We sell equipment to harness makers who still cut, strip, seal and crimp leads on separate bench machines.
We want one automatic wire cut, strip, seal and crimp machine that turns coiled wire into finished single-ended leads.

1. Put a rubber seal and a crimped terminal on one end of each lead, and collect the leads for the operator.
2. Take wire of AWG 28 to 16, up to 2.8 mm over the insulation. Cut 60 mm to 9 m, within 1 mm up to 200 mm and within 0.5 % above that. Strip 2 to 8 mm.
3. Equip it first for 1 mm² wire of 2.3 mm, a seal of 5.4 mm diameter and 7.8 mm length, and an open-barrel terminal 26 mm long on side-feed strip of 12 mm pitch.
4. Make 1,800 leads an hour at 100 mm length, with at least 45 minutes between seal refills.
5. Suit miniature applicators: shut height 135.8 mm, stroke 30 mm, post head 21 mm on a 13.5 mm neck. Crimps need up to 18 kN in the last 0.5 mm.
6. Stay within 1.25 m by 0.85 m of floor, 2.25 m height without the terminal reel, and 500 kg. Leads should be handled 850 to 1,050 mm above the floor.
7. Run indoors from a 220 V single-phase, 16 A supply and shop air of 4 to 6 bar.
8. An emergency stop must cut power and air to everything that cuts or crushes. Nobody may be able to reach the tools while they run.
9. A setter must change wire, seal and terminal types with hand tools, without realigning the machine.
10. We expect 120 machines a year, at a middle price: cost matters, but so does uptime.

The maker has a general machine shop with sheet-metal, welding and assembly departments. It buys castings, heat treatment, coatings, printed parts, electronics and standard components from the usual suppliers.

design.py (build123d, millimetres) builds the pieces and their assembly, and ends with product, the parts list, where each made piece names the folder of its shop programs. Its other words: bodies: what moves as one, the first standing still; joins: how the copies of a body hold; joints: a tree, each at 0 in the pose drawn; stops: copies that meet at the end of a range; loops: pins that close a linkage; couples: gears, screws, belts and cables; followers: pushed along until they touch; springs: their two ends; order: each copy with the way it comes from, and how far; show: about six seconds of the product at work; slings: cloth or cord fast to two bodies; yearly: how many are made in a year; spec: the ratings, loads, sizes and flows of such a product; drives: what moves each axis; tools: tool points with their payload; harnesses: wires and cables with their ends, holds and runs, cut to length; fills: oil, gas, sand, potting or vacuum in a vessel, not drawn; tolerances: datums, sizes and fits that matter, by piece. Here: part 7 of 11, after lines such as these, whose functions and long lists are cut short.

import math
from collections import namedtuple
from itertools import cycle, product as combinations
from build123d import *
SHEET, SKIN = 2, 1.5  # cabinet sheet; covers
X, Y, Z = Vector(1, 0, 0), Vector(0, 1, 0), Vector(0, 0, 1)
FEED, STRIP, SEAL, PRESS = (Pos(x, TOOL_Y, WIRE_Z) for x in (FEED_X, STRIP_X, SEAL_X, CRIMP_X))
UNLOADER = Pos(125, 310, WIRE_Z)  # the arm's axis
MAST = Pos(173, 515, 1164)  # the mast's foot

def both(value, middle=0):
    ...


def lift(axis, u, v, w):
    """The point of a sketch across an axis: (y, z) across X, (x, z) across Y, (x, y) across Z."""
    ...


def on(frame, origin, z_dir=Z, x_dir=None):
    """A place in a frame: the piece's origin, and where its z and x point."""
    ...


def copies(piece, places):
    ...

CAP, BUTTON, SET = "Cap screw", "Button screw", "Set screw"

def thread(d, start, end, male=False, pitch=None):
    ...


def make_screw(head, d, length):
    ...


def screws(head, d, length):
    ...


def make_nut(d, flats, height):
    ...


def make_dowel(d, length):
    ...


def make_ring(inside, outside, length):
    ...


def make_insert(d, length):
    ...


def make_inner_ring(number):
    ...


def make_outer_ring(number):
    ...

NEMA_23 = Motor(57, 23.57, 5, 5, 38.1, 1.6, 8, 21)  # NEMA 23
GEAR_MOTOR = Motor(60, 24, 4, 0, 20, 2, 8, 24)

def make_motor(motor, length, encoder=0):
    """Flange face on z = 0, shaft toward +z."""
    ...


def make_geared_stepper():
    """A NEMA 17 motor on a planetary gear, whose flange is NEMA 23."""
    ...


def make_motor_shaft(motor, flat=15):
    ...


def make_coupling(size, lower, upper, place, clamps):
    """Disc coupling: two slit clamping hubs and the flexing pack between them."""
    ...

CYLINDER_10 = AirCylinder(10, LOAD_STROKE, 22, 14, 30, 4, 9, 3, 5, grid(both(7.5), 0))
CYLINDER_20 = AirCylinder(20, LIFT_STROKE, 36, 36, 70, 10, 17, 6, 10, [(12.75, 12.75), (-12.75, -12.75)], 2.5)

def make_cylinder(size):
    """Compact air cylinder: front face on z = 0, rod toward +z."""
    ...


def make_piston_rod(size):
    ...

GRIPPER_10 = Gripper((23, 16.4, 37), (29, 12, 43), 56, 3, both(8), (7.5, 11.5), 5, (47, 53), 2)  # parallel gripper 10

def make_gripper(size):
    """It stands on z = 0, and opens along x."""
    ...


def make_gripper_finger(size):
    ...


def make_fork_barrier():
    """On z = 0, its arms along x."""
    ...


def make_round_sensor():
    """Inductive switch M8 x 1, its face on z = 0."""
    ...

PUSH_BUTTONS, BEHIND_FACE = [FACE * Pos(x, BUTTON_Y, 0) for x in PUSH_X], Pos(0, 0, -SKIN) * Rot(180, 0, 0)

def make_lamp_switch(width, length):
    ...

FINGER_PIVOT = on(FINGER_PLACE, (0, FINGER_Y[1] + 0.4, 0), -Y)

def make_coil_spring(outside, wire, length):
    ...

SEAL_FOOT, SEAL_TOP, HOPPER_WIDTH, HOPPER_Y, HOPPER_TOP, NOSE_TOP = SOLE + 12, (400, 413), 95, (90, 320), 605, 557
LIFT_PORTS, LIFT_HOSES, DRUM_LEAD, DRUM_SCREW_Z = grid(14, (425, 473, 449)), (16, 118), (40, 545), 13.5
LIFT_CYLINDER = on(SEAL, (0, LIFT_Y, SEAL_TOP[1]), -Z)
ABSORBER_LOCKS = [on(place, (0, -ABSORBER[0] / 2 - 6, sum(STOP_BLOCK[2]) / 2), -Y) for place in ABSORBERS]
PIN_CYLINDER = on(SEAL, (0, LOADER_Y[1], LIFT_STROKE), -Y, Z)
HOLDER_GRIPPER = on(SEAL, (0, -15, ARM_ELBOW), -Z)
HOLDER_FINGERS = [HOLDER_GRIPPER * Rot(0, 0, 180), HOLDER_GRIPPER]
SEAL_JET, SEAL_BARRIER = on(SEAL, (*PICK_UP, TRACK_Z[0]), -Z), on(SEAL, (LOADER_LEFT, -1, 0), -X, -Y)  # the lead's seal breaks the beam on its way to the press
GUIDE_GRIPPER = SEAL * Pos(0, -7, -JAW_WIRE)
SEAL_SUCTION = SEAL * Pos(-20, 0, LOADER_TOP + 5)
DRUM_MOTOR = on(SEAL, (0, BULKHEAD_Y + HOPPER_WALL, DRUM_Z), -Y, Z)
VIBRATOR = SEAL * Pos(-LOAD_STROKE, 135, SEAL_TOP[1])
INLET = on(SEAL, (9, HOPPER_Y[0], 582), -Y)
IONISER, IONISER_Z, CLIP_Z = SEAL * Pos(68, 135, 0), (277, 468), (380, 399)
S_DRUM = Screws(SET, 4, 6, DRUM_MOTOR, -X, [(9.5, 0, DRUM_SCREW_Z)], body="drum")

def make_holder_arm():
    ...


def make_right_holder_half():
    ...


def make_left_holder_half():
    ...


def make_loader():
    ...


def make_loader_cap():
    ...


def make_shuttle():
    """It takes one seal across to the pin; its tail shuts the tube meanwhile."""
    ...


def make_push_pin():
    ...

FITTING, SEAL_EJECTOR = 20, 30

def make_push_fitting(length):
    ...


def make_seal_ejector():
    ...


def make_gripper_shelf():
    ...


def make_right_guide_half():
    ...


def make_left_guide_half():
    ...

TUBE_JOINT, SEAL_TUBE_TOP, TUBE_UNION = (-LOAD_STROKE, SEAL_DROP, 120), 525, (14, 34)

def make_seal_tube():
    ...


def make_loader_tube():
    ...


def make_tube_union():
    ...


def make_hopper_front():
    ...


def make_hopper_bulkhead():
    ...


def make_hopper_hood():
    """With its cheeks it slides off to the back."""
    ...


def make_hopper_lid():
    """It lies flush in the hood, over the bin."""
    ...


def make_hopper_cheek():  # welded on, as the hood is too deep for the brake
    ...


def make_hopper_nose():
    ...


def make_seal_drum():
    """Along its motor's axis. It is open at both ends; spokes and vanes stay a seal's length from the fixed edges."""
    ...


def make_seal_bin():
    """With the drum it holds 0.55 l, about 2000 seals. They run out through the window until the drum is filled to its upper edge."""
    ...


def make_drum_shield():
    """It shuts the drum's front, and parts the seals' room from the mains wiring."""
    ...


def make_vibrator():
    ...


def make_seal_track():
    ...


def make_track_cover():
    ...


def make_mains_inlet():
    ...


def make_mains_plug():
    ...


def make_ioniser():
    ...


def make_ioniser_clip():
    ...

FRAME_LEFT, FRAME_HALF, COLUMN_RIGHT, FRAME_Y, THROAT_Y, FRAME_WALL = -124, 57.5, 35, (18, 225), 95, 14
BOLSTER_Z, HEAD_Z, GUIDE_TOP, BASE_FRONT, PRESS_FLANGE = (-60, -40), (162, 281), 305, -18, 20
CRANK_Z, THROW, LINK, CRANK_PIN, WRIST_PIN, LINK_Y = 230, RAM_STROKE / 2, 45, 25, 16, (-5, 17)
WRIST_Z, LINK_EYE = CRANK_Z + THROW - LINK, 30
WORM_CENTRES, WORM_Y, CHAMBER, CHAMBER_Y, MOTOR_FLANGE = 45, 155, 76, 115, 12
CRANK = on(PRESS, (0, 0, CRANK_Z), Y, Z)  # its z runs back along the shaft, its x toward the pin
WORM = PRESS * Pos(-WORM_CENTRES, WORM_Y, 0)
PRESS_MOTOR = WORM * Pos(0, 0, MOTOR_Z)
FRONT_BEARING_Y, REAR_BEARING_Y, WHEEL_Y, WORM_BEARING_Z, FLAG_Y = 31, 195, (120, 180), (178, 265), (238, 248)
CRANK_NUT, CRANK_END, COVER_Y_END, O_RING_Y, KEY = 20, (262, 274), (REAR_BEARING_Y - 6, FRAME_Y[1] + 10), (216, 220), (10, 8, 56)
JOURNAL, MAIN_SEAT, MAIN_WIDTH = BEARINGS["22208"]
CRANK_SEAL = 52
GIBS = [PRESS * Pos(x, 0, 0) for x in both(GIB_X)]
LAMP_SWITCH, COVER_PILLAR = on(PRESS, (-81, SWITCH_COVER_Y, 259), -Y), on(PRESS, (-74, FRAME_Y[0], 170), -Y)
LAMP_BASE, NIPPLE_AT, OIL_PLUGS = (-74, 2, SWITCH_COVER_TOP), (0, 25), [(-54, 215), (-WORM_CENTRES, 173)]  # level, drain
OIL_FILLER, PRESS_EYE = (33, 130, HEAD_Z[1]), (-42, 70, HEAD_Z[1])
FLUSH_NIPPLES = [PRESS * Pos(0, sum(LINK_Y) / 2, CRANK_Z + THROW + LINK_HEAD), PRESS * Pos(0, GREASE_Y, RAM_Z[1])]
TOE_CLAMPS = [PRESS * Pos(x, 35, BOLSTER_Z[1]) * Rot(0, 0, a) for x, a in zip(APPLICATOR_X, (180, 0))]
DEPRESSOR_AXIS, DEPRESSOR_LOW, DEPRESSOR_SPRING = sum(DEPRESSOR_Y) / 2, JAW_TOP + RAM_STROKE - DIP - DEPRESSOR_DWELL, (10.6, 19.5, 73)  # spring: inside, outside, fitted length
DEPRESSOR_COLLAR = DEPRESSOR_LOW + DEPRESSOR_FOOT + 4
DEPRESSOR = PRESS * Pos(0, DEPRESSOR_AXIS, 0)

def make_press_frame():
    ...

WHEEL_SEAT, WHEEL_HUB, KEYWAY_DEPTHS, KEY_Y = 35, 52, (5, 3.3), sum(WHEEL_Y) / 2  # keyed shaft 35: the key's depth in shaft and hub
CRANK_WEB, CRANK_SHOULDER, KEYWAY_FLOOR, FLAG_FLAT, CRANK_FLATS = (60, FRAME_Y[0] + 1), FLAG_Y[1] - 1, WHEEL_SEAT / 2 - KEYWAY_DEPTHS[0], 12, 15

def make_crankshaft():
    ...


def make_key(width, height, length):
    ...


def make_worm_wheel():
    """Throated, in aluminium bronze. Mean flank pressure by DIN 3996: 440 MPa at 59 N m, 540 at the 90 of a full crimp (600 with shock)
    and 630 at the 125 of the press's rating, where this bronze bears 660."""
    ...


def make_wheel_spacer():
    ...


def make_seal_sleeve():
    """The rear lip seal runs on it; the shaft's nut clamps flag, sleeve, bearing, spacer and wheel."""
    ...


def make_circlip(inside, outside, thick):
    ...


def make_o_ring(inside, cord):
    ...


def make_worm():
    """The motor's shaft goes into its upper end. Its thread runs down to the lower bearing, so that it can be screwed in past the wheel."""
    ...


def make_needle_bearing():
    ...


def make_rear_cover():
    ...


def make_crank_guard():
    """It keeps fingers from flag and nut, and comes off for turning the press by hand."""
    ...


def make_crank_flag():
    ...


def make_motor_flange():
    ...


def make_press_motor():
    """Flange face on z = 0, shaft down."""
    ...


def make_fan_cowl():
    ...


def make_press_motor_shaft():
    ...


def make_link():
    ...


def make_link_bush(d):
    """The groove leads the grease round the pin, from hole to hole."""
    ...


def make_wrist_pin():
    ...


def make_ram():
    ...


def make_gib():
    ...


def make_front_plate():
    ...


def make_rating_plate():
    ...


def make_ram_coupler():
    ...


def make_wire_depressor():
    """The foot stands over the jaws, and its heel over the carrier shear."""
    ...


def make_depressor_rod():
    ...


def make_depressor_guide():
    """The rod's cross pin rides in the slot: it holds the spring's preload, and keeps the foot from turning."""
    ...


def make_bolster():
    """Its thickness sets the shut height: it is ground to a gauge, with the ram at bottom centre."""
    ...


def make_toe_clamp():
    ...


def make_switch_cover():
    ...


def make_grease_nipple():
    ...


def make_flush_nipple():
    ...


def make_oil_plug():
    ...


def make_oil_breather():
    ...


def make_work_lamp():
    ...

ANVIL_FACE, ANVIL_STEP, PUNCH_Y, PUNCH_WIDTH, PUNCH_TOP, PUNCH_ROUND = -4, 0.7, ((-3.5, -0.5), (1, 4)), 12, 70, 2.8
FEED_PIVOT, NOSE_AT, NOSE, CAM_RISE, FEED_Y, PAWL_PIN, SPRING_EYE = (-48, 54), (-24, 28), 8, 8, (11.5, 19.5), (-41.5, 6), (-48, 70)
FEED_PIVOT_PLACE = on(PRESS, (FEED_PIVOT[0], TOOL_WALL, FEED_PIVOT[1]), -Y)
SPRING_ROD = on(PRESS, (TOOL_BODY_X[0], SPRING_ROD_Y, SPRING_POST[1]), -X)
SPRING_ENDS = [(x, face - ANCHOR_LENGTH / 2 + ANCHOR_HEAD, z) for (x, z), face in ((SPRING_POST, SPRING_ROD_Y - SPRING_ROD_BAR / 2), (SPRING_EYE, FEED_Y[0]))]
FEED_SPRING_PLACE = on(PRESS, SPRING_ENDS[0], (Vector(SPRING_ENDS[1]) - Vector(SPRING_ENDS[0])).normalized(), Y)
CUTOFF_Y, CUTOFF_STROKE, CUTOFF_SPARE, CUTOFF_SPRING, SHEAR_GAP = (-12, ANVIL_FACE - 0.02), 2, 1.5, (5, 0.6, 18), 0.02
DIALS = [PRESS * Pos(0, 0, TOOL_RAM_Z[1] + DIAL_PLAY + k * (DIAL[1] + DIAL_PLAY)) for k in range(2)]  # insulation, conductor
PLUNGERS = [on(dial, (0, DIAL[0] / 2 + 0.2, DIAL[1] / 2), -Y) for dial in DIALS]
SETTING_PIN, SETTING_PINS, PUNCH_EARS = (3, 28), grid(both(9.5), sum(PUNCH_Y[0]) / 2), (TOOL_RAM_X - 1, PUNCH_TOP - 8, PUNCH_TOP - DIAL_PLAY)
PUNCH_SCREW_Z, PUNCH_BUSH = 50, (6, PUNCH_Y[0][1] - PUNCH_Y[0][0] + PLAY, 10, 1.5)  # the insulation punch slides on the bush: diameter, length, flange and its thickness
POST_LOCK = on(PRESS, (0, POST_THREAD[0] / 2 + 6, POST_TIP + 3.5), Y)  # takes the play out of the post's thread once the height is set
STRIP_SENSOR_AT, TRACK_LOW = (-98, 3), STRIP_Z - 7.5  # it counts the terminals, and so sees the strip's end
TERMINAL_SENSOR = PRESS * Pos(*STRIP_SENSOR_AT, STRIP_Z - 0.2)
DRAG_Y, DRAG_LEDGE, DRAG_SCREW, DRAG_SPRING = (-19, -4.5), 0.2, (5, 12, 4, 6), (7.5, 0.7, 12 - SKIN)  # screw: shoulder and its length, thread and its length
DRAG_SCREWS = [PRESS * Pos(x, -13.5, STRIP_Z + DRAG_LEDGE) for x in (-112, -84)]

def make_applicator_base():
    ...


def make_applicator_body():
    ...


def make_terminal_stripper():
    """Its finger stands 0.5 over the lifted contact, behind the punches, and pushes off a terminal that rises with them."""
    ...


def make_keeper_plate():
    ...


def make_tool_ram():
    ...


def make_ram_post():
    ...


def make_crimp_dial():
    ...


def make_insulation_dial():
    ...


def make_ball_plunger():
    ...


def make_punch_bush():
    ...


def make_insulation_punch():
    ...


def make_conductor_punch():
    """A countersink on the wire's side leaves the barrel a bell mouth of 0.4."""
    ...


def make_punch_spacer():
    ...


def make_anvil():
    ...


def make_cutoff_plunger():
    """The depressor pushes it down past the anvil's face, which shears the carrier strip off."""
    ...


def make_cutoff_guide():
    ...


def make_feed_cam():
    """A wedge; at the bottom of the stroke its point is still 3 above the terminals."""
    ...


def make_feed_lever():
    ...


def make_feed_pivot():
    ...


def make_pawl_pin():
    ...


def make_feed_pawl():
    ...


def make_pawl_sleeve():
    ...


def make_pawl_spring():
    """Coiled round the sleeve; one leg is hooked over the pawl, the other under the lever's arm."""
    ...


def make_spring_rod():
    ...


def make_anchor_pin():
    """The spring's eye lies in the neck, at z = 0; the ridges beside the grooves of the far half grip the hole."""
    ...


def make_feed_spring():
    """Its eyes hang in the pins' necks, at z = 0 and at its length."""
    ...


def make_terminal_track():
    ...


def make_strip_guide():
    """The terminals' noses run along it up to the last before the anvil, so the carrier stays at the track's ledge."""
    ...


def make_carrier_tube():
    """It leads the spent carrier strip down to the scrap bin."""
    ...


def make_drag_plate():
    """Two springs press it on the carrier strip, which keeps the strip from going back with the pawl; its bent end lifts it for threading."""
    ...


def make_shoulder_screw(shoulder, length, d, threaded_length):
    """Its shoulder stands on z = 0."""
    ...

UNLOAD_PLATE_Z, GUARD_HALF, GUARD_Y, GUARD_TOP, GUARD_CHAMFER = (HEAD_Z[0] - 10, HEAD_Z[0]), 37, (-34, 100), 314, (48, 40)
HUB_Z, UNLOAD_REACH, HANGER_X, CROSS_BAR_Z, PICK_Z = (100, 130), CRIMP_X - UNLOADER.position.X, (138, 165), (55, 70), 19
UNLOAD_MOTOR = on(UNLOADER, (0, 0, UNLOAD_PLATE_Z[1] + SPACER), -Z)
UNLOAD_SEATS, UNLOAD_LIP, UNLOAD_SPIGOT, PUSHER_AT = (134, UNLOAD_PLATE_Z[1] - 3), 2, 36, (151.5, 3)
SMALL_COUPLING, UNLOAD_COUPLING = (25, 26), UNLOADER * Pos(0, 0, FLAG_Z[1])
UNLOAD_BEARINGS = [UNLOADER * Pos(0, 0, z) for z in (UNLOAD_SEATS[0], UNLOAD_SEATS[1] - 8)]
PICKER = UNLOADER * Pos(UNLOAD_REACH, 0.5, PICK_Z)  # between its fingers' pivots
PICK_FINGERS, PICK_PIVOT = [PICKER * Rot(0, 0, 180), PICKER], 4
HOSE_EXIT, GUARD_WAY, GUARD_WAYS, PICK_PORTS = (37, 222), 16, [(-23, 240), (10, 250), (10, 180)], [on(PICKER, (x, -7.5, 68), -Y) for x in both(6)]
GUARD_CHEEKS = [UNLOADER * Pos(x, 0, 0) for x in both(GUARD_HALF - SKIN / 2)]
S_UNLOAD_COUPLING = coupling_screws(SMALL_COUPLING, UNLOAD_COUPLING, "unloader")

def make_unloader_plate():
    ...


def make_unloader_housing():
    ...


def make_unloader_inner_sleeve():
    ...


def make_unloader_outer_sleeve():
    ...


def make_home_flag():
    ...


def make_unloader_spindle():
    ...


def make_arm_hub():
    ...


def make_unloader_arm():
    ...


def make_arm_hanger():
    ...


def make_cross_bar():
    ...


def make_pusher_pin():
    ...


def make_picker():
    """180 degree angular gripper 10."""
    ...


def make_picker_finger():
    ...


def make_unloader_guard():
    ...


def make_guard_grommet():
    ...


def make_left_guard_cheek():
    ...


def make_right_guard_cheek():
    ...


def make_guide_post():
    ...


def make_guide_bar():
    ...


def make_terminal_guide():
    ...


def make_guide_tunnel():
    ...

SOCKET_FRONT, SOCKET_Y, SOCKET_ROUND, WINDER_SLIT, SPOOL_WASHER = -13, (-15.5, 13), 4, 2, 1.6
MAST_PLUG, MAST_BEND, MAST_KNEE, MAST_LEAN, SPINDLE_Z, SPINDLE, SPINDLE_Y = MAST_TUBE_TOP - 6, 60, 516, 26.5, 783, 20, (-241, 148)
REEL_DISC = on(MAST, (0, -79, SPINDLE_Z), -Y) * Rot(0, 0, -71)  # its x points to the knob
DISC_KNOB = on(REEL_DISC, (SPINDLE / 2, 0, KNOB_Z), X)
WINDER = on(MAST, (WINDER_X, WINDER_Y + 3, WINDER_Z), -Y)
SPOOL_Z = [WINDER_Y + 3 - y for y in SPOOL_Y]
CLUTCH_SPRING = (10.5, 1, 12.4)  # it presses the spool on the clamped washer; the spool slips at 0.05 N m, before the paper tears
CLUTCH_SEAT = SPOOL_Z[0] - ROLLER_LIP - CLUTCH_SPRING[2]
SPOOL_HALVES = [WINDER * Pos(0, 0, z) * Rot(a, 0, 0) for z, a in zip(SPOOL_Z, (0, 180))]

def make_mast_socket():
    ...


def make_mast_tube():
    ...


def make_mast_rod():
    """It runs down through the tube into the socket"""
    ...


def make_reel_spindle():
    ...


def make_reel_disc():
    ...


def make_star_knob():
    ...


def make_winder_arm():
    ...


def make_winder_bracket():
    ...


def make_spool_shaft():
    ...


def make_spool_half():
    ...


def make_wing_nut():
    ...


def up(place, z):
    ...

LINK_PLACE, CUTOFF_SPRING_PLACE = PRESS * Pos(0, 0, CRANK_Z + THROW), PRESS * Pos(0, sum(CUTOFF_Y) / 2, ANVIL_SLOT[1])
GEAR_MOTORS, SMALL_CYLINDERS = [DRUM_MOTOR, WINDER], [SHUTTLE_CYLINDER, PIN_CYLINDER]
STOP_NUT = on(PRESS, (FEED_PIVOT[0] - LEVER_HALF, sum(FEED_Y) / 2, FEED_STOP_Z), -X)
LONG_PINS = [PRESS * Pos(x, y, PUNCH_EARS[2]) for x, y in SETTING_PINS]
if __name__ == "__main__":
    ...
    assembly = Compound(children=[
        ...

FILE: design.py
        LIFT_CYLINDER * make_cylinder(CYLINDER_20),  # Lift cylinder-1
        LIFT_CYLINDER * make_piston_rod(CYLINDER_20),  # Lift piston-1
        SEAL * make_holder_arm(),  # Holder arm-1
        HOLDER_GRIPPER * make_gripper(GRIPPER_10),  # Holder gripper-1
        *copies(make_gripper_finger(GRIPPER_10), HOLDER_FINGERS),  # Holder finger
        SEAL * make_left_holder_half(),  # Left holder half-1
        SEAL * make_right_holder_half(),  # Right holder half-1
        STOP_NUT * make_nut(4, 7, 3.2),  # Stop nut-1

        SEAL_BARRIER * make_fork_barrier(),  # Seal sensor-1
        SEAL * make_loader(),  # Loader-1
        SEAL * make_loader_cap(),  # Loader cap-1
        SEAL * make_shuttle(),  # Shuttle-1
        up(PIN_CYLINDER, CYLINDER_10.reach) * make_push_pin(),  # Push pin-1
        *copies(make_cylinder(CYLINDER_10), SMALL_CYLINDERS),  # Small cylinder
        *copies(make_piston_rod(CYLINDER_10), SMALL_CYLINDERS),  # Small piston
        SEAL_SUCTION * make_seal_ejector(),  # Seal ejector-1
        *copies(make_push_fitting(FITTING), [*PICK_PORTS, SEAL_JET]),  # Air fitting
        SEAL * make_gripper_shelf(),  # Gripper shelf-1
        GUIDE_GRIPPER * make_left_guide_half(),  # Left guide half-1
        GUIDE_GRIPPER * make_right_guide_half(),  # Right guide half-1
        SEAL * make_seal_tube(),  # Seal tube-1
        SEAL * make_loader_tube(),  # Loader tube-1
        SEAL * Pos(*TUBE_JOINT) * make_tube_union(),  # Tube union-1
        SEAL * make_hopper_front(),  # Hopper front-1
        SEAL * make_hopper_bulkhead(),  # Hopper bulkhead-1
        SEAL * make_hopper_hood(),  # Hopper hood-1
        *copies(make_hopper_cheek(), [SEAL * Pos(x, 0, 0) for x in both((HOPPER_WIDTH - SKIN) / 2)]),  # Hopper cheek
        SEAL * make_hopper_nose(),  # Hopper nose-1
        SEAL * make_hopper_lid(),  # Hopper lid-1
        SEAL * make_seal_bin(),  # Seal bin-1
        SEAL * make_drum_shield(),  # Drum shield-1
        *copies(make_motor(GEAR_MOTOR, 70), GEAR_MOTORS),  # Gear motor
        *copies(make_motor_shaft(GEAR_MOTOR), GEAR_MOTORS),  # Gear motor shaft
        DRUM_MOTOR * make_seal_drum(),  # Seal drum-1
        on(DRUM_MOTOR, (9.2, 0, DRUM_SCREW_Z), X) * make_insert(S_DRUM.d, 5),  # Drum insert-1
        VIBRATOR * make_vibrator(),  # Vibrator-1
        SEAL * make_seal_track(),  # Seal track-1
        SEAL * make_track_cover(),  # Track cover-1
        INLET * make_mains_inlet(),  # Hopper inlet-1
        INLET * make_mains_plug(),  # Hopper plug-1
        IONISER * make_ioniser(),  # Ioniser-1
        IONISER * make_ioniser_clip(),  # Ioniser clip-1

        PRESS * make_press_frame(),  # Press frame-1
        CRANK * make_crankshaft(),  # Crankshaft-1
        up(CRANK, FRONT_BEARING_Y) * make_inner_ring("22208"),  # Main bearing inner-1
        up(CRANK, FRONT_BEARING_Y) * make_outer_ring("22208"),  # Main bearing outer-1
        up(CRANK, REAR_BEARING_Y) * make_inner_ring("6205"),  # Rear bearing inner-1
        up(CRANK, REAR_BEARING_Y) * make_outer_ring("6205"),  # Rear bearing outer-1
        *copies(make_ring(JOURNAL - 0.1, CRANK_SEAL + 0.05, 7), [up(CRANK, y - 7) for y in (CHAMBER_Y, COVER_Y_END[1])]),  # Lip seal
        up(CRANK, REAR_BEARING_Y - 2) * make_circlip(46, 55, 2),  # Cover circlip-1
        up(CRANK, sum(O_RING_Y) / 2) * make_o_ring(71, 3),  # Cover ring-1
        on(CRANK, (0, 0, FLAG_Y[0]), -Z) * make_seal_sleeve(),  # Seal sleeve-1
        up(CRANK, FLAG_Y[1]) * make_nut(CRANK_NUT, 30, 10),  # Crank nut-1
        CRANK * make_crank_guard(),  # Crank guard-1
        up(WORM, WORM_BEARING_Z[1] + 13) * make_circlip(28.6, 36, 1.5),  # Worm circlip-1
        CRANK * Pos(KEYWAY_FLOOR, 0, KEY_Y) * make_key(*KEY),  # Wheel key-1
        CRANK * make_worm_wheel(),  # Worm wheel-1
        up(CRANK, WHEEL_Y[1]) * make_wheel_spacer(),  # Wheel spacer-1
        CRANK * make_rear_cover(),  # Rear cover-1
        CRANK * make_crank_flag(),  # Crank flag-1
        WORM * make_worm(),  # Worm-1
        up(WORM, WORM_BEARING_Z[0]) * make_needle_bearing(),  # Needle bearing-1
        up(WORM, WORM_BEARING_Z[1]) * make_inner_ring("6006"),  # Upper worm bearing inner-1
        up(WORM, WORM_BEARING_Z[1]) * make_outer_ring("6006"),  # Upper worm bearing outer-1
        PRESS_MOTOR * make_motor_flange(),  # Motor flange-1
        PRESS_MOTOR * make_press_motor(),  # Press motor-1
        PRESS_MOTOR * make_fan_cowl(),  # Fan cowl-1
        PRESS_MOTOR * make_press_motor_shaft(),  # Press motor shaft-1
        LINK_PLACE * make_link(),  # Link-1
        on(LINK_PLACE, (0, LINK_Y[0], 0), Y) * make_link_bush(CRANK_PIN),  # Link bush-1
        on(LINK_PLACE, (0, LINK_Y[0], -LINK), Y) * make_link_bush(WRIST_PIN),  # Wrist bush-1
        on(PRESS, (0, 0, WRIST_Z), Y) * make_wrist_pin(),  # Wrist pin-1
        PRESS * make_ram(),  # Ram-1
        *copies(make_gib(), GIBS),  # Gib
        PRESS * make_front_plate(),  # Front plate-1
        PRESS * make_rating_plate(),  # Rating plate-1
        PRESS * make_ram_coupler(),  # Ram coupler-1
        PRESS * make_wire_depressor(),  # Wire depressor-1
        DEPRESSOR * make_depressor_rod(),  # Depressor rod-1
        PRESS * make_depressor_guide(),  # Depressor guide-1
        up(DEPRESSOR, DEPRESSOR_COLLAR) * make_ring(*DEPRESSOR_SPRING),  # Depressor spring-1
        *copies(make_flush_nipple(), FLUSH_NIPPLES),  # Flush nipple
        PRESS * make_bolster(),  # Bolster-1
        *copies(make_toe_clamp(), TOE_CLAMPS),  # Toe clamp
        PRESS * make_switch_cover(),  # Switch cover-1
        LAMP_SWITCH * make_lamp_switch(12, 17),  # Lamp switch-1
        PRESS * make_work_lamp(),  # Work lamp-1
        PRESS * Pos(LAMP_BASE) * BEHIND_FACE * make_nut(8, 13, 4),  # Thin nut-1
        PRESS * Pos(*NIPPLE_AT, GUIDE_TOP) * make_grease_nipple(),  # Grease nipple-1
        *copies(make_oil_plug(), [on(PRESS, (x, FRAME_Y[1], z), Y) for x, z in OIL_PLUGS]),  # Oil plug
        PRESS * Pos(OIL_FILLER) * make_oil_breather(),  # Oil breather-1

        PRESS * make_applicator_base(),  # Applicator base-1
        PRESS * make_applicator_body(),  # Applicator body-1
        PRESS * make_terminal_stripper(),  # Terminal stripper-1
        PRESS * make_keeper_plate(),  # Keeper plate-1
        PRESS * make_tool_ram(),  # Tool ram-1
        PRESS * make_ram_post(),  # Ram post-1
        *copies(make_screw(SET, 4, 6), [*ABSORBER_LOCKS, POST_LOCK]),  # Lock screw
        DIALS[1] * make_crimp_dial(),  # Crimp dial-1
        DIALS[0] * make_insulation_dial(),  # Insulation dial-1
        *copies(make_ball_plunger(), PLUNGERS),  # Ball plunger
        *copies(make_dowel(*SETTING_PIN), LONG_PINS),  # Long pin
        on(PRESS, (0, PUNCH_Y[0][1], PUNCH_SCREW_Z), -Y) * make_punch_bush(),  # Punch bush-1
        PRESS * make_punch_spacer(),  # Punch spacer-1
        PRESS * make_insulation_punch(),  # Insulation punch-1
        PRESS * make_conductor_punch(),  # Conductor punch-1
        PRESS * make_anvil(),  # Anvil-1
        PRESS * make_cutoff_plunger(),  # Carrier shear-1
        PRESS * make_cutoff_guide(),  # Shear guide-1
        CUTOFF_SPRING_PLACE * make_coil_spring(*CUTOFF_SPRING),  # Shear spring-1
        PRESS * make_feed_cam(),  # Feed cam-1
        PRESS * make_feed_lever(),  # Feed lever-1
        *copies(make_feed_pivot(), [FEED_PIVOT_PLACE, FINGER_PIVOT]),  # Feed pivot
        on(PRESS, (PAWL_PIN[0], 0, PAWL_PIN[1]), Y) * make_pawl_pin(),  # Pawl pin-1
        PRESS * make_feed_pawl(),  # Feed pawl-1
        on(PRESS, lift(Y, *PAWL_PIN, FEED_Y[0]), -Y) * make_pawl_sleeve(),  # Pawl sleeve-1
        PRESS * make_pawl_spring(),  # Pawl spring-1
        SPRING_ROD * make_spring_rod(),  # Spring rod-1
        *copies(make_anchor_pin(), [on(PRESS, end, -Y) for end in SPRING_ENDS]),  # Anchor pin
        FEED_SPRING_PLACE * make_feed_spring(),  # Feed spring-1
        PRESS * make_terminal_track(),  # Terminal track-1
        TERMINAL_SENSOR * make_round_sensor(),  # Terminal sensor-1
        on(PRESS, (*STRIP_SENSOR_AT, TRACK_LOW), -Z) * make_nut(8, 13, 4),  # Thin nut-2
        PRESS * make_carrier_tube(),  # Carrier tube-1
        PRESS * make_drag_plate(),  # Drag plate-1
        PRESS * make_strip_guide(),  # Strip guide-1
        *copies(make_shoulder_screw(*DRAG_SCREW), DRAG_SCREWS),  # Drag screw
        *copies(make_coil_spring(*DRAG_SPRING), [up(screw, SKIN) for screw in DRAG_SCREWS]),  # Drag spring

        UNLOADER * make_unloader_plate(),  # Unloader plate-1
        UNLOADER * make_unloader_housing(),  # Unloader housing-1
        up(UNLOAD_BEARINGS[0], 8) * make_unloader_inner_sleeve(),  # Unloader inner sleeve-1
        up(UNLOAD_BEARINGS[0], 8) * make_unloader_outer_sleeve(),  # Unloader outer sleeve-1
        UNLOADER * make_home_flag(),  # Home flag-1
        UNLOADER * make_unloader_spindle(),  # Unloader spindle-1
        UNLOAD_COUPLING * make_coupling(SMALL_COUPLING, 8, NEMA_23.shaft, UNLOAD_COUPLING, S_UNLOAD_COUPLING),  # Unloader coupling-1
        UNLOAD_MOTOR * make_geared_stepper(),  # Unloader motor-1
        UNLOAD_MOTOR * make_motor_shaft(NEMA_23),  # Unloader motor shaft-1
        UNLOADER * make_arm_hub(),  # Arm hub-1
        UNLOADER * make_unloader_arm(),  # Unloader arm-1
        UNLOADER * make_arm_hanger(),  # Arm hanger-1
        UNLOADER * make_cross_bar(),  # Cross bar-1
        UNLOADER * Pos(*PUSHER_AT, CROSS_BAR_Z[0]) * make_pusher_pin(),  # Pusher pin-1
        PICKER * make_picker(),  # Picker-1
        *copies(make_picker_finger(), PICK_FINGERS),  # Picker finger
        UNLOADER * make_unloader_guard(),  # Unloader guard-1
        *copies(make_guard_grommet(), [on(UNLOADER, (x, GUARD_Y[1] - SKIN, z), Y) for x, z in GUARD_WAYS]),  # Guard grommet
        GUARD_CHEEKS[0] * make_left_guard_cheek(),  # Left guard cheek-1
        GUARD_CHEEKS[1] * make_right_guard_cheek(),  # Right guard cheek-1
        UNLOADER * make_guide_post(),  # Guide post-1
        UNLOADER * make_guide_bar(),  # Guide bar-1
        UNLOADER * make_terminal_guide(),  # Terminal guide-1
        UNLOADER * make_guide_tunnel(),  # Guide tunnel-1

        MAST * make_mast_socket(),  # Mast socket-1
        MAST * make_mast_tube(),  # Mast tube-1
        MAST * make_mast_rod(),  # Mast rod-1
        up(MAST, SPINDLE_Z) * make_reel_spindle(),  # Reel spindle-1
        REEL_DISC * make_reel_disc(),  # Reel disc-1
        DISC_KNOB * make_star_knob(),  # Star knob-1
        MAST * make_winder_arm(),  # Winder arm-1
        MAST * make_winder_bracket(),  # Winder bracket-1
        WINDER * make_spool_shaft(),  # Spool shaft-1
        *copies(make_spool_half(), SPOOL_HALVES),  # Spool half
        up(WINDER, CLUTCH_SEAT) * make_coil_spring(*CLUTCH_SPRING),  # Clutch spring-1
        up(WINDER, SPOOL_Z[1]) * make_ring(6.4, 12, SPOOL_WASHER),  # Spool washer-1
        up(WINDER, SPOOL_Z[1] + SPOOL_WASHER) * Rot(0, 0, -40) * make_wing_nut(),  # Wing nut-1

        *screws(CAP, 3, 8),  # Cap screw M3x8
        *screws(CAP, 3, 10),  # Cap screw M3x10
        *screws(CAP, 3, 20),  # Cap screw M3x20
        *screws(CAP, 3, 35),  # Cap screw M3x35
        *screws(CAP, 4, 8),  # Cap screw M4x8
        *screws(CAP, 4, 12),  # Cap screw M4x12
        *screws(CAP, 4, 16),  # Cap screw M4x16
        *screws(CAP, 4, 20),  # Cap screw M4x20
        *screws(CAP, 4, 45),  # Cap screw M4x45
        *screws(CAP, 5, 16),  # Cap screw M5x16
        *screws(CAP, 5, 20),  # Cap screw M5x20
        *screws(CAP, 5, 25),  # Cap screw M5x25
        *screws(CAP, 5, 40),  # Cap screw M5x40
        *screws(CAP, 6, 16),  # Cap screw M6x16
        *screws(CAP, 6, 25),  # Cap screw M6x25
        *screws(CAP, 6, 55),  # Cap screw M6x55
        *screws(CAP, 8, 25),  # Cap screw M8x25
        *screws(CAP, 10, 40),  # Cap screw M10x40
        *screws(BUTTON, 3, 6),  # Button screw M3x6
        *screws(BUTTON, 3, 10),  # Button screw M3x10
        *screws(BUTTON, 4, 8),  # Button screw M4x8
        *screws(SET, 3, 6),  # Set screw M3x6
        *screws(SET, 4, 6),  # Set screw M4x6
        *screws(SET, 6, 8),  # Set screw M6x8
    ])


# ---------------------------------------------------------------- product: pieces
def made(material, finish, names):
    return {name: {"folder": name.lower().replace(" ", "_"), "material": material, "finish": finish} for name in names.split(", ")}


def unit(name, finish, material="steel", **parts):
    """A bought unit; each part is Piece_name=grams, or (grams, what differs)."""
    entries = {piece.replace("_", " "): part if isinstance(part, tuple) else (part, {}) for piece, part in parts.items()}
    return {piece: {"bought": name, "finish": finish, "material": material, "grams": grams, **more} for piece, (grams, more) in entries.items()}


def threaded(grams, threads, **more):
    return grams, {"threads": threads, **more}


def coloured(grams, finish):
    return grams, {"finish": finish}


def along_z(d, start, end, male=False, pitch=None, at=(0, 0)):
    return [thread(d, (*at, start), (*at, end), male, pitch)]


def bearing(name, number):
    return {f"{name} {ring}": {"bought": f"BEARING {number}"} for ring in ("inner", "outer")}


IVORY, CREAM, GREY, BLACK, BRIGHT = "#dcdcd2 paint", "#e2dfc6 paint", "#8e908c paint", "black plastic", "steel"
STAINLESS, ALUMINIUM, BLACKENED, WHITE = "stainless steel", "aluminium", "blackened steel", "#e6e7e4 paint"
G_QUARTER, G_EIGHTH = (13.16, 1.337), (9.73, 0.907)

PIECES = {
    **made("mild steel S235", IVORY, "Base rail, Top rail, Cross rail, Leg, Upright, Cable bar, Foot plate, Bed pad, Panel tab"),
    **made("steel DC01", IVORY, "Floor pan, Left wall, Right wall, Rear wall, Top band, Front panel, Plinth, Door, Console shell, Console cheek"),
    **made("steel DC01", CREAM, "Unloader guard, Left guard cheek, Right guard cheek"),
    **made("steel DC01", WHITE, "Switch cover"),
    **made("steel DC01", "#3b3a38 paint", "Cutter housing"),
    **made("galvanised steel DX51D", "zinc steel", "Backplate, Chain bracket, Scrap lid, Axis flag"),
    **made("mild steel S235", BRIGHT, "Bed plate"),
    **made("mild steel S235", "zinc steel", "Foot block, Cutter stand, Head plate, Cover bar, Table post, Guide bar, Winder bracket, Crank flag, Home flag, Bearing retainer"),
    **made("steel C45", BRIGHT, "Roller inner sleeve, Roller outer sleeve, Unloader inner sleeve, Unloader outer sleeve, Wheel spacer, Seal sleeve"),
    **made("stainless steel 304", STAINLESS, "Deck skin, Cover, Tray, Tray wall, Tray back, Wire hood, Motor cover, Console face, Guide tube, Suction tube, Carrier tube, Seal tube, Loader tube, Punch spacer, "
           "Roller guard, Belt guard, Hopper hood, Hopper cheek, Hopper nose, Hopper lid, Drum shield, Drag plate, Terminal guide, Guide tunnel"),
    **made("aluminium 5052-H32", ALUMINIUM, "Rating plate"),
    **made("acrylic", "#101216 plastic", "Window"),
    **made("FR4", "green", "Valve board"),
    **made("aluminium 6061-T6", ALUMINIUM, "Transfer motor plate, Saddle, Reach motor plate, Reach arm, Dip post, Dip bracket, Roller block, Spring bar, Detector post, Straightener base, Cutter bracket, "
           "Stripper housing, Stripper motor plate, Blade carriage, Screw shield, Blade clamp, Tube collar, Rod block, Holder arm, Loader, Loader cap, Gripper shelf, Hopper front, Hopper bulkhead, Seal track, "
           "Track cover, Unloader housing, Arm hub, Unloader arm, Arm hanger, Cross bar, Guide post, Mast socket, Winder arm"),
    **made("mild steel S235", "nickel", "Transfer base, Feed table, Stripper column, Seal foot, Seal channel, Seal side, Seal top, Lift bar"),
    **made("mild steel S235", BLACKENED, "Motor flange, Unloader plate"),
    **made("steel C45", "nickel", "Feed roller, Pressure lever, Pivot bush, Release cam, Wire guide, Straightener slide, Cutter slide, Stop dog, Stop block, Left holder half, Right holder half, Shuttle, Push pin, "
           "Unloader spindle, Pusher pin, Keeper plate, Crimp dial, Insulation dial, Punch bush, Detector finger, Spool shaft"),
    **made("steel C45", BLACKENED, "Ram coupler, Bolster, Toe clamp, Applicator base, Applicator body, Wire depressor, Depressor guide, Terminal stripper, Shear guide, Pawl sleeve, Spring rod, Rear cover"),
    **made("alloy steel 42CrMo4", BLACKENED, "Tool ram, Feed cam, Feed lever, Feed pivot, Pawl pin, Feed pawl, Terminal track, Strip guide, Depressor rod"),
    **made("steel C45", WHITE, "Front plate"),
    **made("alloy steel 42CrMo4", "nickel", "Left jaw, Right jaw, Left guide half, Right guide half, Ram post"),
    **made("alloy steel 42CrMo4", BRIGHT, "Crankshaft, Link, Wrist pin, Ram"),
    **made("nitriding steel 31CrMoV9", BRIGHT, "Worm"),
    **made("tool steel D2", BRIGHT, "Cutter die, Insulation punch, Conductor punch, Anvil, Carrier shear"),
    **made("high-speed steel M2", BRIGHT, "Cutter blade, Stripping blade"),
    **made("bronze CuSn12", "bronze", "Gib"),
    **made("bronze CuAl10", "bronze", "Worm wheel"),
    **made("cast iron", "#b4b8b8 paint", "Press frame"),
    **made("mild steel S235", "chrome", "Mast tube, Mast rod, Reel spindle"),
    **made("acetal (POM)", BLACK, "Reel disc"),
    **made("PA12", "#f0f0ec plastic", "Seal bin, Seal drum, Spool half, Ioniser clip, Crank guard, Slug hood"),
